Hand-over note from the customer visit.

The customer is a brand that sells outdoor gadgets from its own web shop. They want a foldable camera quadcopter for first-time pilots, 100,000 a year. Most of their returns today are craft broken in the post or after the first crash.

What they need:
- 240 g ready to fly. Several of their markets apply stricter rules from 250 g.
- 0.4 h of hover on a 7.4 V pack, at 35 W for the whole craft. On a charged pack it should lift at least 1.4 times its weight, for light wind.
- Folded, it goes into their carry case: 270 x 115 x 75 mm inside.
- 1080p film, live on a phone over 5 GHz Wi-Fi, steered from their 2.4 GHz handset. The pilot tilts the view from level to straight down. The camera stays 10 mm clear of a flat floor at every tilt.
- It holds its place hands-off, outdoors and over an indoor floor.
- Spare packs will be sold. A pack comes out without tools and charges overnight from a 5 V, 1 A phone charger through the brand's micro-B lead.
- A clumsy landing can put twice the craft's weight on one corner.
- Boxed, it must survive a 1 m drop by the courier.
- The customer changes a broken propeller blade at home with a small screwdriver.
- Dry weather, 0 to 35 °C.

The maker is a consumer electronics and toy firm. It has its own tool room, plastics moulding, sheet metal, printing and painting, circuit board assembly and final assembly. Regular suppliers cover die castings, turned and headed parts, springs, rubber, foam, textiles, motors, cells, cameras and radio modules.

## Design

**Lift from 35 W**

The power budget sets the propeller. At 249 g, which is where my mass sum ends up, each rotor carries 0.249 × 9.81 / 4 = 0.61 N. The ideal hover power is T^1.5 / √(2ρA). With a 153 mm propeller that is 2.25 W per rotor, 9 W in all. A propeller of half the diameter, driven directly by a small fast motor, doubles this to 18 W. A small rotor really needs nearly twice the ideal, and the motor loses at least a fifth of its input, so that craft would draw over 40 W for its motors alone. I take 153 mm. With 174 mm between front and rear shafts and 200 mm across, the discs stay 21 mm apart in plan.

Such a propeller hovers at about 6,000 rpm and needs about 6.5 mN m. A coreless brushed motor of 10 x 20 mm gives 7.4 V / 5,655 rad/s = 1.31 mN m per ampere. At 1.25 A and a gear ratio of 5 that is 8 mN m before losses. Four motors at 5.6 V and 1.25 A take 28 W, which leaves 7 W for electronics. At full voltage I expect 7,500 rpm, so (7,500 / 6,000)² × 0.61 = 0.95 N per rotor. A slow brushless motor on the rotor shaft would need no gears and have no brushes to wear, but each needs a three-phase driver, where a brushed one needs a single transistor switch. I keep the brushes. Their life is limited, and the customer has yet to say who changes worn motors. A motor that wears out in flight drops the craft, so the main board counts motor hours and, at a set limit, refuses take-off until the motors are changed. An endurance test has yet to set that limit. It must lie well below the shortest life found, as the test won't include the weakest of 4 × 100,000 motors a year.

Standing upright, the 20 mm can, its 4.6 mm shaft and a floor make a pod at least 25 mm deep. Lying in the arm, the motor allows 19 mm. It drives a 45-tooth crown gear through a 9-tooth pinion, module 0.4. One moulded nylon carrier holds the motor's front end and both 2 x 5 x 2.5 mm ball bearings, so a single piece sets the mesh. In flight the teeth push the gear down with up to 0.6 N. A small coil spring under the hub, 0.78 N/mm × 1.7 mm = 1.3 N, holds it up against the lower bearing.

Each blade swings on a 3 mm post between two nylon hub plates. At 7,500 rpm a 1 g blade with its centre 35 mm out pulls 22 N, which straightens it. When it hits something, it gives way.

**Arms that stack**

The arms are 87 and 85.5 mm long, and the front and rear hinges are 85 mm apart, so each folded pod lands at the other arm's hinge. With all arms at one height, a pod would have to lie outside the other arm's root. Over the rear hinges that makes 2 × (27.9 + 6.5 + 23.8) = 116 mm before any clearance, which breaks the 115 mm limit. I set the rear motors 27 mm lower instead. The rear hubs then top out at 37.5 mm above the floor, and the front beams start at about 38.4 mm. The upright motor loses here too: 6 mm more in each layer takes the folded height from 64.5 to over 76 mm.

The rear arms fold forward by 117° first, with one blade of each rear propeller swung aside, then the front arms fold back by 110°. With all blades then turned fore and aft, the craft is 239 mm long and 101 mm over the pods.

Each arm's root is a ring on a hollow post of the lower shell. A boss of the upper shell enters the post, and one screw from below closes the joint. An acetal leaf, 0.9 mm thick and 15 mm between its ends, drops into 90° notches of the ring. Bent by 0.4 mm it presses with 48 × 2,700 × 0.425 × 0.4 / 15³ = 6.5 N. At 6 mm radius on a 45° flank that holds 0.04 N m before friction. The worst rotor reaction, with the motor held at its 2.4 A limit, is 0.016 N m. The open notch sits 1.2° past the stop, so the leaf keeps the arm against it.

The stops are ribs that meet the arm's flank 9.8 mm from the hinge; only the folded rear arm meets a bumper instead, at 15 mm. A push at the front pod arrives there 87 / 9.8 = 8.9 times larger, so a cross rib backs the flank. The journal has about 0.2 mm of play over 10 mm in front and 7.5 mm behind, which lets a pod move some 1.7 or 2.3 mm each way. A squeezed O-ring under the ring takes this up until the load exceeds its preload.

The motor and lamp leads lie in the ring's open underside and leave it midway between open and folded, so folding hardly changes their length.

**A camera under four rotors**

The rotors shake the body at 100 Hz in hover. Bolted firmly, the camera would film that. A two-axis gimbal would steady it, but the mass budget has no room for one. The camera hangs from four hollow silicone balls of about 0.3 N/mm each. With 8 g on them it swings at √(1,200 / 0.008) / 2π, about 60 Hz. That passes 1 / ((100 / 60)² − 1) = 0.56 of the vibration: a help, no cure. A washer on each damper screw can't pass the shell, so a knock that tears the balls needn't cost the camera; whether the 1.4 mm screws hold is to be tested.

A 2 g servo in the head tilts it. It gives 20 mN m; 5 g even 10 mm off the axis needs 0.5. The tail of the head rises into an opening in the chin when the camera looks down.

**The pack in the customer's hands**

Two 2,000 mAh cells give 14.8 Wh. Their case slides in from the tail on rails and clicks home on two latches. It leaves 22 mm of height for 20 mm of cells and a 0.5 mm thermistor, so they may swell by 7%. Charger, protector and 10 A fuse sit on a board in the case, so a spare pack needs only the phone charger. At 0.5 A a charge takes 2,000 / 500 = 4 h plus the taper at the end. Latches and case are flame-retardant PC-ABS.

**Making and closing it**

At 100,000 a year every plastic piece is injection moulded: ABS for body, arms and camera, nylon for hubs, blades, carrier and crown gear, acetal for pinion and leaf, polycarbonate for visor and lamp domes. Walls are 1.0 to 1.25 mm in the body and arms, with drafted faces. Rotor shafts are headed from wire, then milled, ground and plated. Motors, bearings, servo, cameras, GPS, Wi-Fi module, connectors and screws are bought.

The lower shell takes the downward camera, Wi-Fi module, pack contacts, front camera and deck. The main board goes on the deck, then the arms go on their posts and are plugged in. The detent leaves, visor and upper shell follow, and six screws from below close the body. The GPS lead has a loop, so the top can lie beside the body during service. The propellers and then the pack go on last.

**Against the brief**

- Mass, 240 g: missed. Pack 94, body 73, arms 61, propellers 16 and camera 5 make 249 g. That is 1 g under the legal limit, too little for moulding scatter. The body must lose 9 g, through thinner shell walls and a GPS module with a smaller aerial; how far each can go has to be worked out against the drop and the reception.
- 0.4 h at 35 W on 7.4 V: 14.8 / 35 = 0.42 h on paper, with the pack run flat; to be tested. A landing reserve above 5% of the charge misses it, and then the craft must draw less or the cells hold more.
- Thrust of 1.4 times the weight: 1.6 estimated; to be tested.
- Folded size: met, 239 x 101 x 64.5 mm in 270 x 115 x 75 mm.
- Tilt from level to straight down: met, 0 to 90°. Floor clearance: met, 24 − √(11² + 6.2²) = 11.4 mm at the worst angle, against 10 mm.
- 1080p film: the bought camera delivers it, but nothing on board stores it, so it depends on the live link. Live picture, handset link and steadiness: to be tested.
- Holding its place: GPS and compass on top, a downward camera in the belly; to be tested.
- Pack out without tools: met, by two finger latches; how many openings they last is to be tested. Overnight charge through a micro-B socket: met on paper, a little over 4 h.
- Twice the weight, 5 N, on one corner: I estimate 15 to 25 MPa in a front arm's root; to be tested. A rear arm's root is only 7.5 mm deep against 10.3 mm, and its stress has yet to be worked out.
- 1 m drop in the box: to be tested. A folded front arm pressed on against its stop is the weak spot: the box's insert, not drawn yet, must keep the load off it.
- Blade change: one cross screw and two pivot screws; to be tested with first-time pilots. With the hub off, the small spring is loose and easily lost, and the rotor shaft can sink about 1 mm into the pod, so the hub goes back on with the craft upside down. The hub must be made to hold the spring, or each spare blade come with one.
- 0 to 35 °C: to be tested. I estimate 75 °C at the motors in hover and 94 °C at the Wi-Fi module standing still, close to what ABS takes. Slots in belly and arms and vents in the pods help. The Wi-Fi module still has no margin, so whenever the rotors stand still, before take-off and after landing, the main board holds it to a reduced picture and power, to be set by test.

A risk and a trade-off stay. The leaves are always bent by about 1% and will lose some force with age: what is left has to be worked out from acetal's creep, and if it is too little, they must become spring steel. An arm that folds in flight drops the craft, so each rotor turns the way whose reaction presses its arm against the open stop. Turned the other way, the rotors would push all four arms toward folding with up to 0.016 N m, against leaves that weaken. The shells overlap only under the shoulders and butt elsewhere, so this is a dry-weather craft.

I haven't put the lighter body, or a hub that holds its spring, into the model that follows. The lighter body holds up the release, and so do the tests that must set the motor-hour limit and the Wi-Fi limit.

design.py (build123d, millimetres) builds the pieces and their assembly, and ends with product, the parts list, where each made piece names the folder of its shop programs. Its other words: bodies: what moves as one, the first standing still; joins: how the copies of a body hold; joints: a tree, each at 0 in the pose drawn; stops: copies that meet at the end of a range; couples: gears, screws, belts and cables; followers: pushed along until they touch; springs: their two ends; cables: drawn only; order: each copy with the way it comes from, and how far; show: about six seconds of the product at work; bends: pressed aside as the other moves; limbs: a latch, tab or flap that bends as part of its piece; yearly: how many are made in a year; spec: the ratings, loads, sizes and flows of such a product; drives: what moves each axis; tools: tool points with their payload; balances: it walks, flies, swims or balances. Part 1 of 3:

FILE: design.py
"""Folding camera quadcopter: four geared rotors on folding arms, a tilting camera, GPS and a slide-in 7.4 V pack."""
import functools
import math

from build123d import *


# ---- Skeleton. The nose points to -y; left is the pilot's left, +x
TRACK, WHEELBASE = 200, 174  # between the rotor shafts, across and fore and aft
FRONT_Z, REAR_Z = 45, 18  # motor axes: the folded arms stack
FRONT_REACH, REAR_REACH = 87, 85.5  # hinge to rotor shaft
FRONT_SWEEP, REAR_SWEEP = 29.5, 32.5  # ahead of and behind abeam
FRONT_FOLD, REAR_FOLD = 110, 117  # until the arms lie along the body
FRONT_PROP, REAR_PROP = 38, 37.5  # propellers off abeam
TILT_Y, TILT_Z, TILT = -63.5, 24, 90
DRAFT, RIB_DRAFT, PIN_DRAFT = 1.0, 0.75, 0.6
PLAY, RIB, LEAD_IN = 0.1, 1.0, 0.3

# ---- Tapping screws: diameter, length
HUB_SCREW, CAMERA_SCREW, SMALL_SCREW, LONG_SCREW, SHELL_SCREW = (1.2, 5), (1.2, 8), (1.4, 5), (1.4, 10), (1.7, 6)
PILOT = 0.8  # of the screw's diameter
SMALL_BOSS, SMALL_CLEAR, SMALL_WELL = 3.2, 1.6, 3.1
SHELL_BOSS, SHELL_CLEAR, SHELL_WELL = 3.5, 1.9, 3.6

# ---- Body
WALL, BACK_WALL = 1.2, 1.25
# Sections of the upper shell: y, half width and height where the skirt ends, four points (x, z) over the shoulder, crown height
BACK = [
    (-82, 27.0, 42.6, 25.4, 46.6, 19.8, 49.5, 13.6, 47.6, 8.0, 46.2, 46.2),
    (-78, 27.9, 42.9, 26.3, 47.4, 20.0, 50.6, 13.6, 48.8, 8.0, 47.9, 48.2),
    (-70, 29.6, 44.6, 27.8, 49.4, 21.0, 52.8, 14.0, 52.1, 8.0, 51.6, 52.2),
    (-58, 31.6, 47.6, 29.9, 52.2, 22.8, 55.5, 15.0, 55.6, 8.3, 55.8, 56.3),
    (-44, 32.6, 49.2, 30.9, 53.7, 23.8, 57.0, 16.0, 58.1, 8.5, 58.7, 59.2),
    (-28, 33.1, 49.8, 31.3, 54.2, 24.4, 57.5, 16.5, 59.3, 8.7, 60.2, 60.6),
    (-19, 30.4, 50.6, 28.8, 54.4, 23.0, 57.7, 16.0, 59.8, 8.6, 60.8, 61.1),
    (-9, 26.6, 50.6, 25.2, 54.2, 20.7, 57.5, 15.0, 59.9, 8.3, 60.9, 61.2),
    (3, 23.7, 50.4, 22.5, 53.8, 18.8, 57.2, 14.0, 59.7, 8.0, 60.7, 61.0),
    (17, 22.4, 49.6, 21.3, 52.9, 17.8, 56.4, 13.3, 59.2, 7.7, 60.2, 60.5),
    (36, 22.0, 48.2, 21.0, 51.2, 17.3, 54.8, 13.0, 58.2, 7.5, 59.2, 59.5),
    (56, 21.9, 46.6, 20.8, 49.8, 16.9, 53.2, 12.8, 57.0, 7.4, 58.1, 58.4),
    (72, 21.9, 46.0, 20.8, 49.2, 16.9, 52.8, 12.8, 56.6, 7.4, 57.6, 57.9),
]
# The same for the chin under the nose
CHIN = [
    (-82, 27.0, 42.4, 25.0, 39.0, 19.4, 36.4, 13.6, 38.2, 8.0, 39.4, 39.4),
    (-75, 28.5, 42.3, 26.0, 38.2, 19.4, 35.5, 13.6, 37.3, 8.0, 38.6, 38.6),
    (-69, 29.8, 42.2, 27.0, 37.7, 19.8, 34.6, 14.0, 35.0, 8.0, 35.5, 35.5),
    (-62, 31.0, 41.6, 28.4, 36.6, 21.0, 32.8, 14.5, 32.0, 8.0, 32.0, 32.0),
    (-52, 31.8, 39.0, 29.8, 34.6, 22.5, 31.5, 15.0, 31.0, 8.0, 31.0, 31.0),
    (-42, 31.2, 38.0, 29.4, 34.0, 22.5, 31.0, 15.0, 30.5, 8.0, 30.5, 30.5),
    (-35, 26.5, 37.6, 25.0, 33.8, 19.5, 31.0, 13.0, 30.5, 7.0, 30.5, 30.5),
    (-28, 17.0, 37.4, 15.8, 33.8, 12.5, 31.0, 8.5, 30.5, 4.5, 30.5, 30.5),
]
# A crease runs from each eye's inner corner out to the shoulder: y, x, depth
BROW, BROW_WIDTH = [(-84, 11.5, 0), (-77, 12, 0.2), (-67, 13.4, 1.0), (-59, 16.5, 1.1), (-51, 21, 0.9), (-41, 26, 0.3), (-34, 28, 0), (74, 28, 0)], 3.2
SECTION_SPANS = (0, 4.5, 11, 17, 22.5, 30.5)  # along a section, from skirt to crown
CHIN_Z, BELLY_Z, BILGE = 34.4, 11, 3.5
HULL = [(14.8, -47.1, 5), (22.2, -17, 30), (22.2, 64.3, 0)]  # half plan at the belly: x, y, corner radius
FACE_Y, FACE_Z, FACE_LEAN, FACE_R = -79.3, 46, 33, 69  # the nose's face looks forward and down
TAIL_Y, TAIL_Z, TAIL_LEAN = 58.3, 49, 14
NOSE_SEAM, SHOULDER_SEAM, TAIL_SEAM = 42.6, 51.4, 24.3  # heights of the joint between the shells
NOTCH_Y, FENCE_Y, STEP_Y = -57.5, -30, (9, 22)  # where that joint steps
LIP_Y, LIP_LAP = (-31, 8.5), 2  # a wall under each shoulder closes it and laps inside the lower shell
BULKHEAD, BULKHEAD_Z = [(19, -59), (13.8, -54), (13.8, -36.4)], 40  # behind each front hinge; the leads pass under it
EAR = [(18, 31.5, 0), (34.5, 31.5, 6), (34.5, 56.5, 5), (18, 56.5, 0)]  # rear hinge ear
EAR_Z, EAR_NOTCH = (13.4, 28.3), (30, 53.5)
PANEL = [(19.8, -22.3, 2.6), (15.6, 0, 60), (14.2, 30, 200), (13.5, 60, 100), (14.2, 69, 1.5)]  # half of the spine cover
PANEL_END, PANEL_GAP = 71, 0.2
PANEL_SCREWS = [(-16, 54.6), (44, 52.4)]  # y, and the floor of the cup
PANEL_WINDOW_Y, PANEL_WINDOW = 27.5, (21, 22)  # in the seat under the cover
GPS, GPS_Y, GPS_Z = (18, 18, 6.4), 4, 51.8  # 18 mm patch module in its well
NOSE_SCREW = (23, -61.5)
FEET_X, FEET_Y, PAD = 11.7, (-42.9, 52), (3, 1.5)
VENT_X, VENT_Y, VENT = (-6, -2, 2, 6), (-12, 2, 16, 30), (1.6, 9)  # belly slots
VIDEO_VENTS = [(x, -27) for x in (-14.3, -10.3, 10.3, 14.3)]
FLOW_Y, FLOW, FLOW_LENS = -35, (8.5, 8.5, 4.5), 5  # downward camera
VIDEO_AERIAL, VIDEO_AERIAL_Y = (16, 4, 0.3), -49.5
VIDEO, VIDEO_Y, VIDEO_Z, VIDEO_HOLES = (23, 17, 0.8), -36, 21, 9  # Wi-Fi video module
FLEX_SOCKET, FLEX_SOCKET_AT, COAX_SOCKET_AT = (8, 2.8, 1), (4.8, -6.7), (-9, 5.5)  # on top of that module

# ---- Visor
VISOR = [(0, 45.9), (6, 45.9), (11, 46.3), (15.5, 47.6), (19.5, 48.9), (23.6, 48.4), (26.8, 46.0), (27.9, 42.6),
         (26.5, 39.4), (23.3, 37.3), (19.5, 36.2), (15.5, 37.1), (11, 39.1), (6, 40.1), (0, 40.1)]  # half outline: x, z
VISOR_SUNK, VISOR_T = 0.1, 2.2
VISOR_BAND, VISOR_BAND_Z = (24, 3.6, 0.3), 43  # a sunk band between the eyes
EYE_X, EYE_Z = 19.8, 42.6
EYE = [(0, 0.25), (1.1, 0.4), (2.2, 1.0), (3.2, 1.0), (3.9, 0.55), (4.6, 0.9), (5.4, 0.4), (5.9, 0.55), (7.0, -0.5)]  # radius, depth
NOSE_BOARD, NOSE_BOARD_Y, NOSE_BOARD_Z, NOSE_BOARD_HOLES = (46, 6.5, 1.0), -64.9, 43, 6

# ---- Arms, each about its motor's axis: x from the rotor shaft to the hinge
ARM_WALL, ARM_SEAM, ARM_BOTTOM, ARM_TOP = 1.0, -5.5, -6.5, 6.7
POD_R, POD_RIM, POD_TOP, POD_BOTTOM, POD_HOLE = 11.7, 7, 11.5, -7.5, 7
POD_VENTS, POD_VENT = 6, [(5.9, 0.6), (8.5, 1.3)]  # radius and half width at both ends
SLOT_X, SLOT_Y, SLOT = (17, 22.7, 28.4, 34.1), 2.8, (3.2, 1.3)
# x, leading and trailing side, top, chamfer
FRONT_ARM = [(2, -10.6, 10.6, ARM_TOP, 1), (8, -9.4, 9.4, ARM_TOP, 1), (13, -7.9, 7.9, ARM_TOP, 1), (20, -7.1, 7.1, ARM_TOP, 1), (32, -7.1, 7.1, ARM_TOP, 1.1),
             (44, -7.1, 7.1, 6.2, 1.2), (53, -7, 6.1, 5.6, 1.2), (62, -6.8, 4.5, 4.9, 1.2), (70, -6.5, 3.7, 4.4, 1.2), (78, -6.1, 4, 4.1, 1.2), (85, -5.4, 5.2, 4.1, 1.2)]
REAR_ARM = [(7, -7, 7, ARM_TOP, 1), (36, -7, 7, ARM_TOP, 1.2), (76, -5.8, 5.8, 5.8, 2), (83.5, -5.3, 5.3, 5.8, 2)]
ARM_RISE = (36, 76)  # the underside climbs to the root
KNEE = [(0, 0.8), (10, 0.8), (20, 0), (90, 0)]  # x and depth of the blend from a front pod into its arm's underside
FRONT_RING, REAR_RING = (-6, 4.3), (-1.5, 6)  # bottom and top of the root
ARM_SCREWS = (41, 66)
POD_SCREW, POD_BOSS, POD_BOSS_Z, FINE_WELL = (10, 110), 2.9, -1, 2.5  # radius and angle: they pass outside the gear
TIE_X, TIE_Z, TIE_W, TIE_BORE = 54, 1, 1.8, 2  # a tie round the leads bears on a notched rib
LEG_X, LEG_ROOT, LEG_TIP, LEG_CORE = -5.2, (7.6, 6.4), (4, 3.2), -31
DOME_D, DOME_H, DOME_PEGS = 18.5, 4, 5.5
DOME_PEG_HOLE = 2.2  # with room for the glue
LAMP_BOARD, LAMP_X, LAMP_Z, LAMP_WINDOW = (6, 9, 0.8), 5.4, -4.8, 2.6
LAMP_LED, LAMP_PADS = -1.4, (1.3, 2)  # from the middle of that board, on the face away from the gear

# ---- Arm hinge
RING_R, RING_HUB, JOURNAL = 6.5, 4.0, 5.7
RING_RIBS, LEAD_ROOM = (32, 83, 135), 1.9  # degrees each way: ribs tie the hub to the ring, and the leads are laid in under them
ROOT_WEB = (69, 77)  # a web runs from the hub into the beam and tapers out
LEAD_EXIT = 26  # the leads drop out of the ring midway between open and folded, so that folding pulls on none
RING_END = 8.5  # the cover ends this far from the hinge
STOP_AT, STOP_T, BUMPER_AT = 9.8, 2.4, 15  # buttresses meet the flanks this far from the hinge; the folded rear arm meets a bumper on the deck's tower
STOP_ARCH = (4.8, 3.5)  # a cross rib backs the flanks there, and the leads pass under its arch
BUTTRESSES = [(True, False, 25.4, -58.9), (True, True, 13.6, -34), (False, False, 30.2, 55.9)]  # front arm?, folded?, the far end
HINGE_RING, HINGE_SQUEEZE = (6, 1), 0.18  # a greased O-ring lifts the arm against the upper shell
NOTCH_DEPTH, NOSE_R, PRELOAD = 0.45, 0.6, 0.4  # the leaf's nose seats on the flanks of a 90 degree notch
NOTCH_BIAS = 1.2  # degrees past open, so that the leaf holds the arm against its stop
LEAF, LEAF_BEAD, LEAF_NOSE, LEAF_RAMP, LEAF_PLAY = (0.9, 15, 7), 1.5, 1.0, 1.5, 0.04
LEAF_X = RING_R - NOTCH_DEPTH - PRELOAD + LEAF_NOSE + LEAF[0] / 2
FRONT_LEAF_Z, REAR_LEAF_Z = 40, 16.9

# ---- Rotor drive
MOTOR_D, MOTOR_L, MOTOR_SHAFT, MOTOR_E, MOTOR_NOSE, MOTOR_X = 10, 20, 1.0, 5, 3.0, 11.2  # 1020 coreless motor
MOTOR_RING, MOTOR_RING_X = (10, 0.7), 26.5  # squeezed a quarter between the arm and its cover, it keeps the can from turning
RING_SEAT = MOTOR_D + 1.5 * MOTOR_RING[1]
SADDLE_X = MOTOR_RING_X - 1
MODULE, PINION_TEETH, GEAR_TEETH, SHIFT, BACKLASH, PRESSURE = 0.4, 9, 45, 0.3, 0.14, 20
GEAR_R, GEAR_INNER = MODULE * GEAR_TEETH / 2, 6.5
GEAR_BOTTOM, GEAR_HUB, SPOKES = -3.5, 4.4, 5
PINION_GAP = 1.2  # from the can's face, so that the gate's vestige on the hub clears the motor's nose
BEARING = (2, 5, 2.5)  # MR52ZZ
TOWER_D, TOWER_Z = 6.8, (0.2, 11.3)
CARRIER_Z, CARRIER_SCREW, SOCKET_D, SOCKET_FLATS, SOCKET_L = (3.1, 4.4), (3.5, 6.1), 11.6, 11.2, 9
SHAFT_FIT = 0.01  # the plated shaft slides into its bearings
# Wire, outside, active coils, free and fitted length. Its 1.3 N keep the gear up against the lower bearing; the teeth push it down with 0.6 N at most
MESH_SPRING = (0.25, 2.7, 3, 3.7, 2)
SHAFT_D, SHAFT_TOP, SHAFT_HEAD, SHAFT_FLAT, FLAT_Z, CROSS_HOLE = 2, 17.2, (3.2, 0.6), 0.75, 13.4, 1.25

# ---- Propeller
PIVOT, HUB_W, PIVOT_D = 7.5, 7, 3.0
HUB_Z = (13, 14.7, 17.3, 19.5)  # lower plate, gap, upper plate
HUB_BLOCK, HUB_NECK, CROSS_Z = (6.4, 5.2), 5.4, 15.8
BLADE_Z, EYE_R, EYE_T, ROOT_R = 16, 3.4, 2.4, 5  # within ROOT_R of its pivot the blade is no thicker than its eye
EYE_BORE = 3.4  # loose on its post, also when the nylon has swollen with damp
BLADE_FOLD = (105, 109)  # backward and forward, until the blade meets the hub
# radius, leading edge (y, z), trailing edge (y, z), thickness, land at the edges, camber
BLADE = [(9.4, 2.6, 0, -2.6, 0, 2.2, 2.1, 0), (12, 3.6, 0.1, -4.2, -0.2, 2.0, 1.6, 0), (15, 5.4, 0.6, -8.0, -1.7, 1.6, 0.8, 0.3),
         (20, 7.6, 1.3, -9.4, -2.8, 1.3, 0.6, 0.7), (26, 8.4, 1.6, -9.2, -2.7, 1.2, 0.6, 0.8), (40, 7.3, 1.7, -7.9, -1.8, 1.1, 0.6, 0.7),
         (55, 5.8, 1.8, -6.2, -0.7, 1.0, 0.6, 0.5), (71, 4.4, 1.8, -4.6, 0.1, 0.9, 0.6, 0.3), (76.5, 3.2, 1.7, -3.4, 0.5, 0.8, 0.6, 0.2)]

# ---- Camera, about its tilt axis
HEAD_HALF, HEAD_WALL, HEAD_TAIL, HEAD_FACET = 11, 1.1, 12, 1.7
HEAD_FRONT = [(-11, -6.2), (-11, 5.4), (-8.5, 7.5)]  # y, z
HEAD_Z = (-6.4, 7.7)
LENS_D, LENS_CONE, SENSOR = 7.2, 10.4, (8.5, 4.6, 8.5)
SENSOR_Y = -7.9  # the module's square body seats on this shoulder
HEAD_SCREW = (6.2, 5.5, 4.5)  # x, z, seat
SERVO, SERVO_AXIS, SPLINE_D, SPLINE_TEETH, SPLINE_END = (16, 13.5, 6.2), 3.1, 3, 12, 13.2  # 2 g class servo
TRUNNION_D = 4
CHEEK_X, CHEEK_R, DRUM_R, SHELF_Z = (11.3, 13.8, 17.1), 8.4, 6.2, (3, 6.6)
BRIDGE, BRIDGE_D = (12.9, 7.2), 3.8
CHIN_OPENING_Y, CHIN_OPENING_L = 2.7, 17  # the tail rises into it when the camera looks straight down
# Hollow balls of 30 Shore A, 0.3 N/mm each: the camera swings at 60 Hz, under the rotors' 100 Hz
DAMPER_X, DAMPER_Y, DAMPER_D, DAMPER_WALL = 15.1, (-1.5, 6.5), 5.6, 0.5
DAMPER_NECK, DAMPER_HEAD, DAMPER_COLLAR, DAMPER_GRIP, DAMPER_LEAD = 4.2, 0.6, 2.9, 0.4, 0.3
SLEEVE_D, SLEEVE_L, CATCH_WASHER = 2, 6, (1.5, 5.5, 0.3)  # a sleeve passes each neck freely, and its washer can't pass the chin

# ---- Pack, deck and boards
PACK_HALF, PACK_Y, PACK_Z, PACK_WALL = 16.5, (-19.5, 67), (12.8, 20.5, 37), 1.1
PACK_FLOOR, PACK_RIBS = PACK_Z[0] + PACK_WALL, (3.5, 6)  # heights of the stops and of the board's slots
PACK_SCREW_X, PACK_SCREW_IN, PACK_SCREW_Z = 9.5, 3.1, 14.4  # from the middle, from the ends, seat of the head
CELL, CELL_Y, TAB_X, TAB_W = (30, 62, 10), -7.5, 9.5, 4
THERMISTOR, THERMISTOR_AT = (3, 6, 0.5), (9.5, 0)  # taped on the upper cell
LATCH_X, LATCH_Y, LATCH_Z, BARB, LATCH_SWING = (17.7, 19.3), (52.5, 68), 15.3, 0.55, 5.7
BAY_HALF, CATCH_Y = 19.4, 62.8  # the barbs bear on square faces inside the tail
GUIDE_X, GUIDE_Y, GUIDE_FLARE = 16.95, 45, (1.5, 3.3)  # walls guide the pack and keep the rear arms' leads out of its way
PACK_STOP_X = 12.3
BOARD_CORNER = 1.0
# Both sockets stand on the charge board, flush with the pack's front, and the tabs come straight through it: no lead makes a loop under the compass
CONTACT, CONTACT_Z, CONTACT_FLANGE, CONTACT_GAP, BLADE_PITCH = (9, 6.5, 5), 17.6, 12, 0.3, 4
USB, USB_Z = (7.5, CONTACT[1], 2.5), 25  # USB micro-B
CHARGE_BOARD, CHARGE_SLOT = (29.6, 21.6, 1.2), 1.1
CHARGE_Y, CHARGE_Z = PACK_Y[0] + CONTACT[1] + CHARGE_BOARD[2], PACK_FLOOR + CHARGE_BOARD[1] / 2  # its face toward the cells, its middle
TAB_Z = [PACK_FLOOR + (k + 0.5) * CELL[2] for k in range(2)]
THERMISTOR_PADS, CHARGE_LED = (10.5, 8.6), (-7.8, 8.4)  # from the middle of that board
CHARGE_WINDOW, CHARGE_WINDOW_Y = 1.5, CHARGE_Y - CHARGE_BOARD[2] - 0.6  # the charge lamp shows through the lid
PLUG_EARS, PLUG_L = 7, 5
DECK_HALF, DECK_Y, DECK_Z = 17.7, (-14, 54), (37.5, 38.7)
DECK_X, DECK_SCREWS_Y = 18.9, (-10, 26)
MAIN_BOARD, MAIN_Y, MAIN_Z = (33, 79, 1.0), 15.4, 41.5
MAIN_HOLES = [(x, y) for x in (-13.5, 13.5) for y in (-22, 36)]  # from the board's middle
# Sockets on the main board: kind, x, y, turn
SOCKETS = {"FL": ("arm", 13.2, -32.2, 90), "FR": ("arm", -13.2, -32.2, 90), "RL": ("arm", 13.2, 26, 90), "RR": ("arm", -13.2, 26, 90),
           "GPS": ("six", 0, 16, 0), "video": ("four", 0, -23.8, 0), "servo": ("three", 7.4, -23.8, 0), "eyes": ("two", -7.4, -23.8, 0)}
# Poles, pitch, length beyond the poles, width, mated height: JST EH and Molex PicoBlade
SOCKET_KINDS = {"arm": (4, 2.5, 5, 3.8, 8.1), **{kind: (poles, 1.25, 3, 3.2, 5.7) for kind, poles in (("six", 6), ("four", 4), ("three", 3), ("two", 2))}}
POWER_PLUG, POWER_PITCH, POWER_Y = (7.9, 15, 8.5), 3.96, -36.3  # JST VH, side entry, over the board's front edge
BAROMETER, AERIAL_PAD = (-11, 6), (14.4, 12.4)
SWITCH, SWITCH_TRAVEL, BUTTON_D, BUTTON_FLANGE, BUTTON_SEAT = (6, 3.6, 3.6), 0.25, 4.4, 6.4, 57.1
BUTTON_PLAY = 0.4  # free travel, so that no tolerance holds the switch down
BUTTON_Z = MAIN_Z + MAIN_BOARD[2] + SWITCH[2] / 2

SIDES = (1, -1)


def tan(angle):
    return math.tan(math.radians(angle))


def polar(r, angle):
    return r * math.cos(math.radians(angle)), r * math.sin(math.radians(angle))


FRONT_HINGE = (TRACK / 2 - polar(FRONT_REACH, FRONT_SWEEP)[0], -WHEELBASE / 2 + polar(FRONT_REACH, FRONT_SWEEP)[1])
REAR_HINGE = (TRACK / 2 - polar(REAR_REACH, REAR_SWEEP)[0], WHEELBASE / 2 - polar(REAR_REACH, REAR_SWEEP)[1])
# x, y, bottom and top of the ring, underside of the shell below it, underside of the detent leaf
HINGES = [(s * x, y, z + ring[0], z + ring[1], floor, leaf) for (x, y), z, ring, floor, leaf in
          ((FRONT_HINGE, FRONT_Z, FRONT_RING, CHIN_Z, FRONT_LEAF_Z), (REAR_HINGE, REAR_Z, REAR_RING, EAR_Z[0], REAR_LEAF_Z)) for s in SIDES]
HINGE_WEB = 4.6  # from the ring's top down to the seat of the screw


# ---------------------------------------------------------------- Drafted features


def post(x, y, root, tip, d, draft=RIB_DRAFT):
    """A boss or core pin along z, d across at its tip and wider toward its root."""
    length = abs(tip - root)
    base = Plane((x, y, root), x_dir=(1, 0, 0), z_dir=(0, 0, tip - root))
    return Solid.make_cone(d / 2 + length * tan(draft), d / 2, length, base) if draft else Solid.make_cylinder(d / 2, length, base)


def pin(start, end, d, draft=0):
    """The same between any two points."""
    way = Vector(end) - Vector(start)
    base = Plane(start, z_dir=way)
    return Solid.make_cone(d / 2 + way.length * tan(draft), d / 2, way.length, base) if draft else Solid.make_cylinder(d / 2, way.length, base)


def spigot(x, y, root, tip, d):
    """A post with a lead-in at its tip."""
    step = math.copysign(LEAD_IN, tip - root)
    return Pos(x, y) * turned([(0, root), (d / 2 + abs(tip - step - root) * tan(RIB_DRAFT), root), (d / 2, tip - step), (d / 2 - LEAD_IN, tip), (0, tip)])


def countersink(x, y, z, d, way):
    """The lead-in of a bore whose mouth is at z and looks up (way 1) or down."""
    return post(x, y, z + way * PLAY, z - way * (LEAD_IN + PLAY), d - 2 * PLAY, 45)


def outline(points, z=0.0, grow=0.0):
    """A closed wire through corners (x, y) or (x, y, radius), moved outward by grow."""
    corners = [Vector(p[0], p[1], z) for p in points]
    turn = math.copysign(1, sum(a.cross(b).Z for a, b in zip(corners, corners[1:] + corners[:1])))
    ends = []
    for k, corner in enumerate(corners):
        a, b = (corner - corners[k - 1]).normalized(), (corners[(k + 1) % len(corners)] - corner).normalized()
        corner += Vector(a.Y + b.Y, -a.X - b.X) * (turn * grow / (1 + a.dot(b)))
        if len(points[k]) > 2 and points[k][2]:
            r, half = max(points[k][2] + grow * math.copysign(1, a.cross(b).Z * turn), 0.2), math.acos(a.dot(b)) / 2
            ends.append((corner - a * r * math.tan(half), corner + (b - a).normalized() * r * (1 / math.cos(half) - 1), corner + b * r * math.tan(half)))
        else:
            ends.append((corner,))
    edges = []
    for k, end in enumerate(ends):
        edges.append(Edge.make_line(ends[k - 1][-1], end[0]))
        if len(end) > 1:
            edges.append(Edge.make_three_point_arc(*end))
    return Wire(edges)


def prism(points, root, tip, draft=RIB_DRAFT, grow=0.0):
    """A rib, pad or pocket along z, with that outline at its tip."""
    if not draft:
        return Solid.extrude(Face(outline(points, root, grow)), (0, 0, tip - root))
    return Solid.make_loft([outline(points, root, grow + abs(tip - root) * tan(draft)), outline(points, tip, grow)], ruled=True)


def oblong(x, y, length, width, r=0):
    return [(x + i * length / 2, y + j * width / 2, r) for i, j in ((1, -1), (1, 1), (-1, 1), (-1, -1))]


def slab(x, y, length, width, root, tip, draft=RIB_DRAFT, r=0):
    return prism(oblong(x, y, length, width, r), root, tip, draft)


def rib(start, end, root, tip, thick=RIB, draft=PIN_DRAFT):
    """A round-ended rib along z between two points of the plan."""
    run = Vector(end) - Vector(start)
    return Pos(start) * Rot(0, 0, math.degrees(math.atan2(run.Y, run.X))) * slab(run.length / 2, 0, run.length + thick, thick, root, tip, draft, thick / 2 - 0.1)


def both_sides(half):
    return half + [(-p[0], *p[1:]) for p in half[::-1] if p[0]]


def on_side(points, side):
    return [(side * p[0], *p[1:]) for p in points]


def across(profile, half=80):
    """A side profile (y, z) run across the body."""
    return Solid.extrude(Face(Plane.YZ.offset(-half) * outline(profile)), (2 * half, 0, 0))


def beside(profile, half=60):
    """A side profile (x, z) run across an arm."""
    return Solid.extrude(Face(Plane.XZ.offset(-half) * outline(profile)), (0, -2 * half, 0))


def turned(profile):
    """A profile (r, z) or (r, z, corner radius) revolved about z."""
    return Solid.revolve(Face(Plane.XZ * outline(profile)), 360, Axis.Z)


def row_at(rows, at):
    """The row at any station, on curves that pass through the given rows and never overshoot them."""
    rates = [[(v - u) / (b[0] - a[0]) for u, v in zip(a, b)] for a, b in zip(rows, rows[1:])]
    slopes = [rates[0], *([2 * p * q / (p + q) if p * q > 0 else 0 for p, q in zip(a, b)] for a, b in zip(rates, rates[1:])), rates[-1]]
    k = min(max(sum(r[0] <= at for r in rows) - 1, 0), len(rows) - 2)
    h = rows[k + 1][0] - rows[k][0]
    t = (at - rows[k][0]) / h
    return [(1 + 2 * t) * (1 - t) ** 2 * a + t * (1 - t) ** 2 * h * p + t * t * (3 - 2 * t) * b + t * t * (t - 1) * h * q
            for a, b, p, q in zip(rows[k], rows[k + 1], slopes[k], slopes[k + 1])]


def stations(rows, count, past=0.0):
    first, last = rows[0][0] - past, rows[-1][0] + past
    return [first + (last - first) * k / (count - 1) for k in range(count)]


# ---------------------------------------------------------------- Body


def shell_section(rows, y, inset, skirt):
    """A section of the back or chin, inset below the skin, with a drafted skirt that runs to the height skirt."""
    def points(at):
        r = row_at(rows, at)
        return [Vector(x, 0, z) for x, z in zip((*r[1:11:2], 0), (*r[2:11:2], r[11]))]

    here, ahead, behind = points(y), points(y - 1), points(y + 1)
    up = math.copysign(1, here[0].Z - skirt)
    ways = [Vector(0, 0, up), *((b - m).normalized() + (m - a).normalized() for a, m, b in zip(here, here[1:], here[2:])), Vector(-1, 0, 0)]
    normals = [Vector(w.Z, 0, -w.X).normalized() * up for w in ways]
    half = [p - n * inset * math.hypot(1, n.dot(b - a) / 2) + Vector(0, y, 0) for p, n, a, b in zip(here, normals, ahead, behind)]
    whole = half + [Vector(-p.X, y, p.Z) for p in half[-2::-1]]
    spans = [*SECTION_SPANS, *(2 * SECTION_SPANS[-1] - s for s in SECTION_SPANS[-2::-1])]
    pace = (half[1] - half[0]).length / SECTION_SPANS[1]
    crown = Edge.make_spline(whole, [Vector(-2 * tan(DRAFT), 0, s * up) * pace for s in SIDES], parameters=spans, scale=False)
    if rows is BACK:
        _, crease, depth = row_at(BROW, y)
        marks = [Vector(crown.geom_adaptor().Value(spans[-1] * k / 24)) for k in range(25)]
        sunk = [p - Vector(0, 0, depth * math.exp(-((abs(p.X) - crease) / BROW_WIDTH) ** 2) * (0 < k < 24)) for k, p in enumerate(marks)]
        crown = Edge.make_spline(sunk, [Vector(-2 * tan(DRAFT), 0, s) * pace for s in SIDES], parameters=[spans[-1] * k / 24 for k in range(25)], scale=False)
    right, left = (Vector(s * (half[0].X + abs(half[0].Z - skirt) * tan(DRAFT)), y, skirt) for s in SIDES)
    return Wire([Edge.make_line(right, whole[0]), crown, Edge.make_line(whole[-1], left), Edge.make_line(left, right)])


@functools.cache
def back(inset=0.0):
    return Solid.make_loft([shell_section(BACK, y, inset, BELLY_Z - inset) for y in stations(BACK, 33, inset / 4)])


@functools.cache
def chin(inset=0.0):
    lofted = Solid.make_loft([shell_section(CHIN, y, inset, SHOULDER_SEAM + 5 + inset) for y in stations(CHIN, 16, inset / 4)])
    return lofted - slab(0, 0, 200, 200, 0, CHIN_Z + inset, 0)


@functools.cache
def hull(inset=0.0):
    box = prism(both_sides(HULL), SHOULDER_SEAM + 6 + inset, BELLY_Z + inset, DRAFT, -inset)
    return box.fillet(BILGE - inset, box.faces().sort_by(Axis.Z)[0].edges())


def ear(side, root, tip, inset=0.0):
    box = prism(on_side(EAR, side), root, tip, 2 * DRAFT, -inset - 0.2)
    rim = box.faces().sort_by_distance((side * 28, 44, tip))[0].edges()
    return box.fillet(1.8 - inset, [e for e in rim if abs(e.center().X) > EAR[0][0] + 3])


def before_face(depth=0.0):
    """All that lies ahead of the nose's face, or of a face so much deeper."""
    wide, low, high = 40, 20, 80
    y = FACE_Y + depth + (FACE_Z - low) * tan(FACE_LEAN)
    side = y + FACE_R - math.sqrt(FACE_R ** 2 - wide ** 2)
    rim = Wire([Edge.make_three_point_arc((-wide, side, low), (0, y, low), (wide, side, low)),
                *Wire.make_polygon([(wide, side, low), (wide, -140, low), (-wide, -140, low), (-wide, side, low)], close=False).edges()])
    return Solid.extrude(Face(rim), (0, (low - high) * tan(FACE_LEAN), high - low))


def behind_tail(depth=0.0):
    return across([*((TAIL_Y - depth + (TAIL_Z - z) * tan(TAIL_LEAN), z) for z in (0, 80)), (120, 80), (120, 0)])


def under_upper_seam():
    return across([(-130, NOSE_SEAM), (NOTCH_Y - 1, NOSE_SEAM), (NOTCH_Y + 0.5, SHOULDER_SEAM - 1.4, 1.5), (FENCE_Y, SHOULDER_SEAM - 1.1), (-10, SHOULDER_SEAM),
                   (STEP_Y[0], SHOULDER_SEAM), (STEP_Y[1], TAIL_SEAM),
                   (120, TAIL_SEAM), (120, -30), (-130, -30)])


def over_lower_seam():
    front, rear = HINGES[0][2] - 0.3, HINGES[2][2] - 0.3
    return across([(-130, NOSE_SEAM), (NOTCH_Y - 1, NOSE_SEAM), (NOTCH_Y, front), (FENCE_Y - 1, front), (FENCE_Y + 1, SHOULDER_SEAM - PLAY),
                   (STEP_Y[0] - PLAY, SHOULDER_SEAM - PLAY), (STEP_Y[1] - PLAY, TAIL_SEAM), (EAR_NOTCH[0] - 1, TAIL_SEAM), (EAR_NOTCH[0], rear),
                   (EAR_NOTCH[1], rear), (EAR_NOTCH[1] + 1, TAIL_SEAM), (120, TAIL_SEAM), (120, 90), (-130, 90)])


def panel(grow=0.0):
    return prism(both_sides(PANEL + [(0, PANEL_END, 60)]), 50, 70, 0, grow)


def recess(depth=0.0):
    """The seat of the spine cover, with the GPS well and the two screw cups sunk in it."""
    sunk = [slab(0, GPS_Y, GPS[0] + 0.6 + 2 * depth, GPS[1] + 0.6 + 2 * depth, 65, GPS_Z - 1.1 * depth, DRAFT, 0.5 + depth)]
    sunk += [post(0, y, 65, z - depth, SMALL_BOSS + 0.4 + 2 * depth, DRAFT) for y, z in PANEL_SCREWS]
    return (panel(PANEL_GAP + depth) - Pos(0, 0, -WALL) * back(depth)).fuse(*sunk)


def bay_mouth(half, root, tip):
    return slab(0, 68, 2 * half, 24, root, tip, DRAFT)


def bay_notches():
    """The mouth in the lower shell, wider at the height of the pack's latches."""
    return [slab(0, 68, 2 * half, 14, TAIL_SEAM + 2, z) for half, z in ((PACK_HALF + 0.3, PACK_Z[0] - 0.3), (BAY_HALF, LATCH_Z - 0.4))]


def button_hole():
    return pin((0, 66, BUTTON_Z), (0, BUTTON_SEAT - 1, BUTTON_Z), BUTTON_D + 0.25, RIB_DRAFT)


def leaf_ends(x, y):
    return [(x - math.copysign(LEAF_X, x), y + s * LEAF[1] / 2) for s in SIDES]


def shoulder_walls(roof):
    """The lip that follows the inside of the lower shell's rim, and the bulkheads behind the front hinges."""
    tip = SHOULDER_SEAM - LIP_LAP
    outer = (tip - BELLY_Z) * tan(DRAFT) - WALL - PLAY
    lip = prism(both_sides(HULL), roof, tip, DRAFT, outer) - prism(both_sides(HULL), tip - 1, roof + 1, PIN_DRAFT, outer - RIB - 0.15)
    walls = (lip & slab(0, sum(LIP_Y) / 2, 60, LIP_Y[1] - LIP_Y[0], roof + 1, tip - 1)).solids()
    (x0, y0, _), (x1, y1, _) = HULL[:2]
    start = (x0 + (x1 - x0) * (LIP_Y[0] - y0) / (y1 - y0) + outer - RIB / 2, LIP_Y[0] + 0.3)
    for s in SIDES:
        corners = on_side(BULKHEAD + [start], s)
        walls += [rib(a, b, roof, z, RIB + k * 0.06) for k, (a, b, z) in enumerate(zip(corners, corners[1:], (BULKHEAD_Z + 0.5, BULKHEAD_Z, tip + 0.3)))]
    return walls


def make_upper_shell():
    roof, pilot = 63, PILOT * SHELL_SCREW[0]
    with BuildPart() as room:
        add(back(BACK_WALL))
        add([behind_tail(BACK_WALL), recess(BACK_WALL)], mode=Mode.SUBTRACT)
        add(slab(0, BUTTON_SEAT + 2.5, BUTTON_FLANGE + 2, 5, roof, BUTTON_Z - BUTTON_FLANGE / 2, 0), mode=Mode.SUBTRACT)
        add([ear(s, TAIL_SEAM - 2, EAR_Z[1] - BACK_WALL, BACK_WALL) for s in SIDES])
    with BuildPart() as bosses:
        for x, y, _, top, _, leaf in HINGES:
            root = roof if y < 0 else EAR_Z[1] + 1
            add(spigot(x, y, root, top - HINGE_WEB + WALL, SHELL_BOSS - 0.1))
            # four webs keep the arm's ring down
            add([slab(x, y, *size, root, top + 0.02) for size in ((2 * RING_HUB - 0.4, WALL), (WALL, 2 * RING_HUB - 0.4))])
            add([slab(u + (y > 0) * math.copysign(0.6, x), v - (y > v > 0) * 0.5, 2.4, WALL + (y > v > 0), roof, leaf + LEAF[2] + 0.2) for u, v in leaf_ends(x, y)])
        add([post(s * NOSE_SCREW[0], NOSE_SCREW[1], roof, NOSE_SEAM, SHELL_BOSS) for s in SIDES])
        add(shoulder_walls(roof))
        add(back(WALL / 2).fuse(*(ear(s, BELLY_Z + 5, EAR_Z[1] - WALL / 2, WALL / 2) for s in SIDES)), mode=Mode.INTERSECT)
    with BuildPart() as shell:
        add(back())
        add([behind_tail(), recess()], mode=Mode.SUBTRACT)
        add([ear(s, TAIL_SEAM - 1, EAR_Z[1]) for s in SIDES])
        add(room.part, mode=Mode.SUBTRACT)
        add([under_upper_seam() - slab(0, GPS_Y, GPS[0] + 6, GPS[1] + 6, roof, MAIN_Z, 0), before_face(), bay_mouth(PACK_HALF + 0.3, BELLY_Z, PACK_Z[2] + 0.3)], mode=Mode.SUBTRACT)
        add(bosses.part)
        seats = [(x, y, top - HINGE_WEB + WALL) for x, y, _, top, _, _ in HINGES] + [(s * NOSE_SCREW[0], NOSE_SCREW[1], NOSE_SEAM) for s in SIDES]
        holes = [post(x, y, z - 1, z + SHELL_SCREW[1] - 0.4, pilot, 0) for x, y, z in seats]
        holes += [post(0, y, z - 2, z + 1, SMALL_CLEAR, 0) for y, z in PANEL_SCREWS]
        holes += [slab(0, GPS_Y + GPS[1] / 2 - 2.5, 11, 4.4, GPS_Z - 2, GPS_Z + 1, 0, 1), button_hole()]
        holes += [slab(0, PANEL_WINDOW_Y, *PANEL_WINDOW, GPS_Z, roof, PIN_DRAFT, 3)]
        add(holes, mode=Mode.SUBTRACT)
    return shell.part


def make_spine_cover():
    with BuildPart() as cover:
        add(panel())
        add(back(), mode=Mode.INTERSECT)
        add(Pos(0, 0, -WALL + 0.05) * back(), mode=Mode.SUBTRACT)
        for y, z in PANEL_SCREWS:
            add(post(0, y, row_at(BACK, y)[-1] - WALL / 2, z, SMALL_BOSS))
            add(post(0, y, z - 1, z + SMALL_SCREW[1] - WALL + 0.6, PILOT * SMALL_SCREW[0], 0), mode=Mode.SUBTRACT)
    return cover.part


def stop_place(front, folded, side, lever):
    """On the flank of an arm at the end of its range, with x pointing away from the arm."""
    (rows, reach, _), (x, y), way = arm_data(front), FRONT_HINGE if front else REAR_HINGE, 1 if front else -1
    angle = (folded * FRONT_FOLD - FRONT_SWEEP) if front else (REAR_SWEEP - folded * REAR_FOLD)
    away = angle + 90 * (way if folded else -way)
    (a, b), (c, d) = polar(lever, angle), polar(abs(row_at(rows, reach - lever)[1 + folded]) + 0.1, away)
    return Pos(side * (x + a + c), y + b + d) * Rot(0, 0, away if side > 0 else 180 - away)


def buttress(front, folded, side, x, y):
    """A rib from the arm's flank back to a boss or wall at x, y."""
    nose = (stop_place(front, folded, side, STOP_AT) * Pos(STOP_T / 2, 0)).position
    return rib((nose.X, nose.Y), (side * x, y), BELLY_Z - 1, HINGES[0 if front else 2][3] - 1.2, STOP_T)


def screw_wells():
    """Where the shell screws enter from below: x, y, seat of the head."""
    return [(x, y, top - HINGE_WEB) for x, y, _, top, _, _ in HINGES] + [(s * NOSE_SCREW[0], NOSE_SCREW[1], NOSE_SEAM - WALL) for s in SIDES]


def feet():
    return [(s * FEET_X, y) for y in FEET_Y for s in SIDES]


def lower_body(inset=0.0):
    return hull(inset).fuse(chin(inset), *(ear(s, TAIL_SEAM + 1 + inset, EAR_Z[0] + inset, inset) for s in SIDES))


def plug_screws():
    return [(s * PLUG_EARS, PACK_Y[0] - CONTACT_GAP - PLUG_L / 2) for s in SIDES]


def make_lower_shell():
    floor, plug_z = BELLY_Z + WALL, CONTACT_Z
    with BuildPart() as inside:
        for x, y, bottom, top, _, leaf in HINGES:
            add(post(x, y, BELLY_Z, bottom - HINGE_RING[1] + HINGE_SQUEEZE, 2 * RING_HUB - 0.2))
            add(spigot(x, y, bottom - 1, top - 0.3, JOURNAL - 0.05))
            for (u, v), s in zip(leaf_ends(x, y), SIDES):
                add(slab(u, v + s * 0.4, LEAF_BEAD + 2, 2.7, BELLY_Z, leaf + LEAF[2]))
        add([buttress(front, folded, s, x, y) for front, folded, x, y in BUTTRESSES for s in SIDES])
        for s in SIDES:
            add(post(s * NOSE_SCREW[0], NOSE_SCREW[1], CHIN_Z, NOSE_SEAM, SHELL_WELL + 1.9))
            add(slab(s * (NOSE_BOARD[0] / 2), NOSE_BOARD_Y - NOSE_BOARD[2] / 2, 3.4, 3, CHIN_Z, NOSE_BOARD_Z - 0.6))
            for y in DECK_SCREWS_Y:
                add(post(s * DECK_X, y, BELLY_Z, DECK_Z[0], SHELL_BOSS))
                add(slab(s * (DECK_X + 2), y, 3, 2.2, BELLY_Z, (DECK_Z[0] if y < STEP_Y[0] else TAIL_SEAM) - 0.5))
            inner, outer, (out, back_) = GUIDE_X, GUIDE_X + RIB, GUIDE_FLARE
            guide = [(inner, DECK_SCREWS_Y[1]), (outer, DECK_SCREWS_Y[1]), (outer, GUIDE_Y - 0.3), (outer + out, GUIDE_Y + back_ - 0.3), (inner + out, GUIDE_Y + back_), (inner, GUIDE_Y)]
            add(prism(on_side(guide, s), BELLY_Z, DECK_Z[0], PIN_DRAFT))
            add(rib((s * (inner + RIB / 2), GUIDE_Y - 1), (s * (inner + RIB / 2), CATCH_Y + 1), BELLY_Z, LATCH_Z - 0.5))  # on under the latch, to the mouth
            # a braced wall stops the pack before its contacts bottom
            add(slab(s * (PACK_STOP_X + 4), PACK_Y[0] - WALL / 2 - 0.02, 11, WALL, BELLY_Z, PACK_Z[1] + 1))
            add(slab(s * PACK_STOP_X, PACK_Y[0] - 4, RIB, 7, BELLY_Z, PACK_Z[1]))
            add(slab(s * (BAY_HALF + 0.8), CATCH_Y + 0.7, 2.6, 1.4, BELLY_Z, TAIL_SEAM - 1))
            add(slab(s * 9.2, 21, 1.0, 80, BELLY_Z, PACK_Z[0] - 0.05))  # the pack slides on two rails
            add(post(s * VIDEO_HOLES, VIDEO_Y, BELLY_Z, VIDEO_Z, SMALL_BOSS))
        add([post(x, y, BELLY_Z, plug_z, SMALL_BOSS) for x, y in plug_screws()])
        add(slab(0, FLOW_Y, FLOW[0] + 2.2, FLOW[1] + 2.2, BELLY_Z, floor + 2.5))
        add(lower_body(WALL / 2), mode=Mode.INTERSECT)
    with BuildPart() as shell:
        add(lower_body())
        add([post(x, y, BELLY_Z + 2, PAD[1], PAD[0] + 0.4, 5) for x, y in feet()])
        add([stop_place(False, True, s, BUMPER_AT) * slab(0.9, 0, 1.8, 3, TAIL_SEAM + 1, HINGES[2][2], RIB_DRAFT, 0.6) for s in SIDES])
        add([over_lower_seam(), before_face()], mode=Mode.SUBTRACT)
        add(lower_body(WALL), mode=Mode.SUBTRACT)
        add(inside.part)
        holes = bay_notches()
        for x, y, z in screw_wells():
            holes += [post(x, y, z - 12, z, SHELL_WELL - 0.2), post(x, y, z - 1, z + 2, SHELL_CLEAR, 0)]
        for x, y, _, top, _, leaf in HINGES:
            holes += [post(x, y, top + 1, top - HINGE_WEB + WALL, SHELL_BOSS + 0.05), countersink(x, y, top - 0.3, SHELL_BOSS + 0.1, 1)]
            holes += [slab(leaf_ends(x, y)[0][0], y, LEAF_BEAD + LEAF_PLAY, LEAF[1] + LEAF_BEAD + LEAF_PLAY, leaf + LEAF[2] + 1, leaf, PIN_DRAFT)]
        holes += [slab(0, NOSE_BOARD_Y - NOSE_BOARD[2] / 2, NOSE_BOARD[0] + 0.3, NOSE_BOARD[2] + PLAY, 50, NOSE_BOARD_Z - NOSE_BOARD[1] / 2, 0)]
        holes += [post(s * DECK_X, y, DECK_Z[1], DECK_Z[1] - SHELL_SCREW[1] - 0.8, PILOT * SHELL_SCREW[0], 0) for s in SIDES for y in DECK_SCREWS_Y]
        holes += [post(x, y, z + 1, z - SMALL_SCREW[1], PILOT * SMALL_SCREW[0], 0)
                  for x, y, z in [(s * VIDEO_HOLES, VIDEO_Y, VIDEO_Z) for s in SIDES] + [(*p, plug_z) for p in plug_screws()]]
        holes += [post(x, y, floor + 2, PAD[1] + 3, 1.8, 4) for x, y in feet()]
        holes += [slab(0, FLOW_Y, FLOW[0] + 0.2, FLOW[1] + 0.2, floor + 3, floor), post(0, FLOW_Y, BELLY_Z - 1, floor + 1, FLOW_LENS + 0.3, 0)]
        holes += [slab(x, y, *VENT, BELLY_Z - 1, floor + 0.3, 0, VENT[0] / 2 - 0.1) for x, y in VIDEO_VENTS + [(x, y) for x in VENT_X for y in VENT_Y]]
        holes += [post(s * DAMPER_X, TILT_Y + y, CHIN_Z - 1, CHIN_Z + WALL + 1, DAMPER_NECK, 0) for s in SIDES for y in DAMPER_Y]
        holes += [slab(0, TILT_Y + CHIN_OPENING_Y, 2 * HEAD_HALF + 0.8, CHIN_OPENING_L, CHIN_Z - 1, CHIN_Z + 4, 0, 1)]  # for the camera's tail and leads
        add(holes, mode=Mode.SUBTRACT)
    return shell.part


def eye_plane(side):
    sag = FACE_R - math.sqrt(FACE_R ** 2 - EYE_X ** 2)
    centre = (side * EYE_X, FACE_Y + VISOR_SUNK + sag + (FACE_Z - EYE_Z) * tan(FACE_LEAN), EYE_Z)
    return Plane(centre, z_dir=(-side * EYE_X / (FACE_R - sag), 1, tan(FACE_LEAN)))


def make_visor():
    seat = NOSE_BOARD_Y - NOSE_BOARD[2]
    with BuildPart() as visor:
        with BuildSketch(Plane.XZ.offset(60)):
            with BuildLine():
                Spline(both_sides(VISOR), periodic=True)
            make_face()
        extrude(amount=25)
        add(before_face(VISOR_SUNK + VISOR_T), mode=Mode.INTERSECT)
        add(before_face(VISOR_SUNK), mode=Mode.SUBTRACT)
        add([eye_plane(s) * turned(EYE + [(0, -0.5)]) for s in SIDES], mode=Mode.SUBTRACT)
        band = Plane.XZ * slab(0, VISOR_BAND_Z, *VISOR_BAND[:2], 5 - FACE_Y, -8 - FACE_Y, DRAFT, 1.5)
        add(band & before_face(VISOR_SUNK + VISOR_BAND[2]), mode=Mode.SUBTRACT)
        for s in SIDES:  # two posts carry the lamp board
            x = s * NOSE_BOARD_HOLES
            add(pin((x, FACE_Y + 3.6, NOSE_BOARD_Z), (x, seat, NOSE_BOARD_Z), SMALL_BOSS, RIB_DRAFT) - before_face(1))
            add(pin((x, seat + 1, NOSE_BOARD_Z), (x, seat - SMALL_SCREW[1], NOSE_BOARD_Z), PILOT * SMALL_SCREW[0]), mode=Mode.SUBTRACT)
    return visor.part


def make_deck():
    middle, length = sum(DECK_Y) / 2, DECK_Y[1] - DECK_Y[0]
    with BuildPart() as deck:
        with BuildSketch(Plane.XY.offset(DECK_Z[0])):
            with Locations((0, middle)):
                RectangleRounded(2 * DECK_HALF, length, 2)
            with Locations([(0, y) for y in DECK_SCREWS_Y]):
                SlotCenterToCenter(2 * DECK_X, SHELL_CLEAR + 2 * RIB + 0.1)
            with Locations([(s * DECK_X, y) for s in SIDES for y in DECK_SCREWS_Y]):
                Circle(SHELL_CLEAR / 2, mode=Mode.SUBTRACT)
            with Locations((0, middle)), GridLocations(11.6, 21.5, 2, 3):
                RectangleRounded(9.6, 19, 2, mode=Mode.SUBTRACT)
        extrude(amount=DECK_Z[1] - DECK_Z[0])
        add([slab(s * (DECK_HALF - 1.2), middle, RIB, length - 4, DECK_Z[0] + 0.5, DECK_Z[1] + 1.2) for s in SIDES])
        add([post(x, MAIN_Y + y, DECK_Z[0] + 0.5, MAIN_Z, SMALL_BOSS) for x, y in MAIN_HOLES])
        add([post(x, MAIN_Y + y, DECK_Z[0] - 1, MAIN_Z + 1, PILOT * SMALL_SCREW[0], 0) for x, y in MAIN_HOLES], mode=Mode.SUBTRACT)
    return deck.part


def make_power_button():
    with BuildPart() as button:
        add(turned([(0, -0.9), (BUTTON_FLANGE / 2, -0.9), (BUTTON_FLANGE / 2, 0), (BUTTON_D / 2, 0), (BUTTON_D / 2 - 0.05, 4, 0.6), (0, 4)]))
    return button.part


def make_detent_leaf():
    half, tip = LEAF[2] / 2, LEAF[0] / 2 + LEAF_NOSE
    with BuildPart() as leaf:
        add([post(tip - NOSE_R, 0, 0, half, 2 * NOSE_R - 0.04, PIN_DRAFT), slab((tip - NOSE_R) / 2, 0, tip - NOSE_R, 2 * NOSE_R - 0.1, 0, half, PIN_DRAFT)])
        # the nose runs out in a ramp at both ends, so that the leaf is pushed in behind the arm either way up
        add(beside([(tip + PLAY, half - LEAF_RAMP - PLAY), (tip + PLAY, half + PLAY), (tip - LEAF_NOSE + PLAY, half + PLAY)]), mode=Mode.SUBTRACT)
        add(slab(0, 0, LEAF[0] - 0.04, LEAF[1], 0, half, PIN_DRAFT))
        add([post(0, s * LEAF[1] / 2, 0, half, LEAF_BEAD - 0.08, PIN_DRAFT) for s in SIDES])
        mirror(about=Plane.XY)
    return leaf.part

# ---------------------------------------------------------------- Pack


def pack_box(root, tip, inset=0.0):
    """Half of the case, widest at the seam."""
    lean = abs(tip - PACK_Z[1]) * tan(RIB_DRAFT)
    plan = oblong(0, sum(PACK_Y) / 2, 2 * PACK_HALF, PACK_Y[1] - PACK_Y[0], 1.8)
    box = prism(plan, root, tip, RIB_DRAFT, -inset - lean)
    return box.fillet(1.5 - inset, box.faces().sort_by(Axis.Z)[0 if tip < root else -1].edges())


def pack_windows(root):
    """For the contacts and, over them, the USB socket."""
    if root < PACK_Z[1]:
        return [slab(0, PACK_Y[0], size[0] + 0.3, 4, root, top + 0.2) for size, top in ((CONTACT, CONTACT_Z + CONTACT[2]), (USB, USB_Z + USB[2] / 2))]
    return [slab(0, PACK_Y[0], CONTACT[0] + 0.3, 4, root, CONTACT_Z)]


def pack_screws():
    return [(s * PACK_SCREW_X, y + way * PACK_SCREW_IN, way) for s in SIDES for y, way in zip(PACK_Y, SIDES)]


def pack_ribs(root):
    """In each half: slots for both side edges of the charge board, a rib behind its middle, and stops at both ends of the cells."""
    low, deep = (root + math.copysign(height, PACK_Z[1] - root) for height in PACK_RIBS)
    reach, middle = CHARGE_BOARD[0] / 2 - CHARGE_SLOT, CHARGE_Y - CHARGE_BOARD[2] / 2
    apart = (CHARGE_BOARD[2] + RIB) / 2 + PACK_RIBS[1] * tan(PIN_DRAFT) + 0.02
    ribs = [slab(s * (reach + 1.1), middle + k * apart, 2.2, RIB, root, deep, PIN_DRAFT) for s in SIDES for k in SIDES]
    ribs += [slab(0, (CHARGE_Y + CELL_Y) / 2 - 0.2, RIB, CELL_Y - CHARGE_Y - 0.55, root, low)]
    return ribs + [slab(0, y, width, RIB, root, low) for y, width in ((CELL_Y - 0.8, 10), (CELL_Y + CELL[1] + 0.8, 20))]


def make_pack_tray():
    catch, floor = CATCH_Y - 0.3, PACK_Z[0] + 0.6
    (inner, outer), (root, tip) = LATCH_X, LATCH_Y
    latch = [(PACK_HALF - 0.6, root - 3), (outer, root), (outer, catch - 3), (BAY_HALF + BARB, catch - 0.6), (BAY_HALF + BARB, catch), (outer, catch),
             (outer, tip - 3), (outer + 0.8, tip - 2.5), (outer + 0.8, tip, 0.6), (inner, tip), (inner, root + 1.5, 0.5), (PACK_HALF - 0.6, root + 1.5)]
    with BuildPart() as tray:
        add(pack_box(PACK_Z[1], PACK_Z[0]))
        add([prism(on_side(latch, s), PACK_Z[1], LATCH_Z, RIB_DRAFT, -0.04) for s in SIDES])
        add(pack_box(PACK_Z[1] + 1, PACK_FLOOR, PACK_WALL), mode=Mode.SUBTRACT)
        for s in SIDES:
            for y in (CELL_Y - 2, CELL_Y + CELL[1] + 2):  # four lugs locate the lid
                add(slab(s * (PACK_HALF - PACK_WALL - 0.4), y - 0.1, 1.4, 3.2, floor, PACK_Z[1]))
                add(slab(s * (PACK_HALF - PACK_WALL - 0.6), y + 0.3, RIB, 2.2, PACK_Z[1], PACK_Z[1] + 1.5))
        add(pack_ribs(floor))
        add([post(x, y, floor, PACK_SCREW_Z + RIB, SMALL_WELL + 2) for x, y, _ in pack_screws()])
        for x, y, _ in pack_screws():
            add([post(x, y, PACK_Z[0] - 1, PACK_SCREW_Z, SMALL_WELL), post(x, y, PACK_Z[0], PACK_Z[1], SMALL_CLEAR, 0)], mode=Mode.SUBTRACT)
        add(pack_windows(PACK_Z[1] + 2), mode=Mode.SUBTRACT)
    return tray.part


def make_pack_lid():
    roof = PACK_Z[2] - 0.6
    with BuildPart() as lid:
        add(pack_box(PACK_Z[1], PACK_Z[2]))
        add([slab(0, PACK_Y[1], 2 * x, 1.2, PACK_Z[1], PACK_Z[2] - 3) - slab(0, PACK_Y[1], 2 * x - 2.4, 4, 0, 40, 0) for x in (2, 6, 10)])  # grip
        add(pack_box(PACK_Z[1] - 1, PACK_Z[2] - PACK_WALL, PACK_WALL), mode=Mode.SUBTRACT)
        add(pack_ribs(roof))
        for x, y, way in pack_screws():
            add([post(x, y, roof, PACK_SCREW_Z + RIB, SMALL_BOSS - 0.2, PIN_DRAFT), slab(x, y - way * 1.6, 2, 1.6, roof, PACK_Z[1])])
            add(post(x, y, PACK_SCREW_Z, PACK_SCREW_Z + SMALL_SCREW[1] + 0.6, PILOT * SMALL_SCREW[0], 0), mode=Mode.SUBTRACT)
        add(pack_windows(PACK_Z[1] - 1), mode=Mode.SUBTRACT)
        add(post(CHARGE_LED[0], CHARGE_WINDOW_Y, PACK_Z[2] - 2 * PACK_WALL, PACK_Z[2] + PLAY, CHARGE_WINDOW), mode=Mode.SUBTRACT)
    return lid.part


# ---------------------------------------------------------------- Arms


def arm_data(front):
    return (FRONT_ARM, FRONT_REACH, FRONT_RING) if front else (REAR_ARM, REAR_REACH, REAR_RING)


def underside(front, x):
    climb = min(max((x - ARM_RISE[0]) / (ARM_RISE[1] - ARM_RISE[0]), 0), 1)
    return ARM_BOTTOM + climb * (arm_data(front)[2][0] - ARM_BOTTOM)


def arm_loft(front, section, past=0.0):
    rows = arm_data(front)[0]
    rows = [row_at(rows, x) for x in stations(rows, 22, past)] if front else [(rows[0][0] - past, *rows[0][1:]), *rows[1:]]
    return Solid.make_loft([Plane.YZ.offset(r[0]) * outline(section(*r)) for r in rows], ruled=not front)


@functools.cache
def arm_body(front, inset=0.0):
    """Beam, pod and ring, from well below the seam upward."""
    _, reach, ring = arm_data(front)
    low = POD_BOTTOM - 2 - inset

    def section(x, y0, y1, top, edge):
        top, edge, seam = top - inset, edge - 0.6 * inset, underside(front, x) + ARM_WALL
        lean = lambda z: inset + (z - seam) * tan(DRAFT)
        return [(y0 + lean(low), low), (y1 - lean(low), low), (y1 - lean(top - edge), top - edge), (y1 - lean(top - edge) - edge, top),
                (y0 + lean(top - edge) + edge, top), (y0 + lean(top - edge), top - edge)]

    r = POD_R - inset
    pod = turned([(0, low - 1), (r + (POD_RIM - low + 1) * tan(DRAFT), low - 1), (r, POD_RIM - 0.5 * inset, 0.6), (7.8, POD_TOP - 1.6 - 1.1 * inset, 14),
                  (POD_HOLE / 2 + 0.2, POD_TOP - 1.05 * inset), (0, POD_TOP - 1.05 * inset)])
    eye = post(reach, 0, low - 1, ring[1] - inset, 2 * (RING_R - inset) - 0.15)
    return arm_loft(front, section, inset / 4).fuse(pod, eye)


def under_arm_seam(front):
    _, reach, ring = arm_data(front)
    end = reach - RING_END
    line = [(x, underside(front, x) + ARM_WALL) for x in (-50, *ARM_RISE, end)]
    return beside([*line, (end + 0.3, ring[0]), (130, ring[0]), (130, -70), (-50, -70)])


def over_arm_seam(front):
    return beside([*((x, underside(front, x) + ARM_WALL) for x in (-50, *ARM_RISE, 130)), (130, 40), (-50, 40)])


def motor_relief():
    """Room in the cover for the flat of the carrier's socket and for the motor's ring."""
    start, end = MOTOR_X - 2, MOTOR_RING_X + 1
    return slab((start + end) / 2, 0, end - start, 4.6, -SOCKET_FLATS / 2 - 0.02, SOCKET_FLATS / 2 + 0.02, 0)


def notch(angle, ring):
    """A 90 degree V with a flat bottom, about the hinge."""
    apex = RING_R - NOTCH_DEPTH - NOSE_R * (math.sqrt(2) - 1) + 0.06
    corners = [(apex + depth, s * depth) for depth, s in ((0.15, -1), (1.2, -1), (1.2, 1), (0.15, 1))]
    return Rot(0, 0, angle) * prism(corners, ring[1] + 0.5, ring[0] - 0.5, PIN_DRAFT)


def arm_screws(front):
    """x, y and the seat of each cover screw's head."""
    return [(x, sum(row_at(arm_data(front)[0], x)[1:3]) / 2, underside(front, x) + 1.5) for x in ARM_SCREWS]


def pod_screws():
    return [(*polar(POD_SCREW[0], s * POD_SCREW[1]), POD_BOTTOM + 1) for s in SIDES]


def tie_place(front):
    return TIE_X, sum(row_at(arm_data(front)[0], TIE_X)[1:3]) / 2, TIE_Z
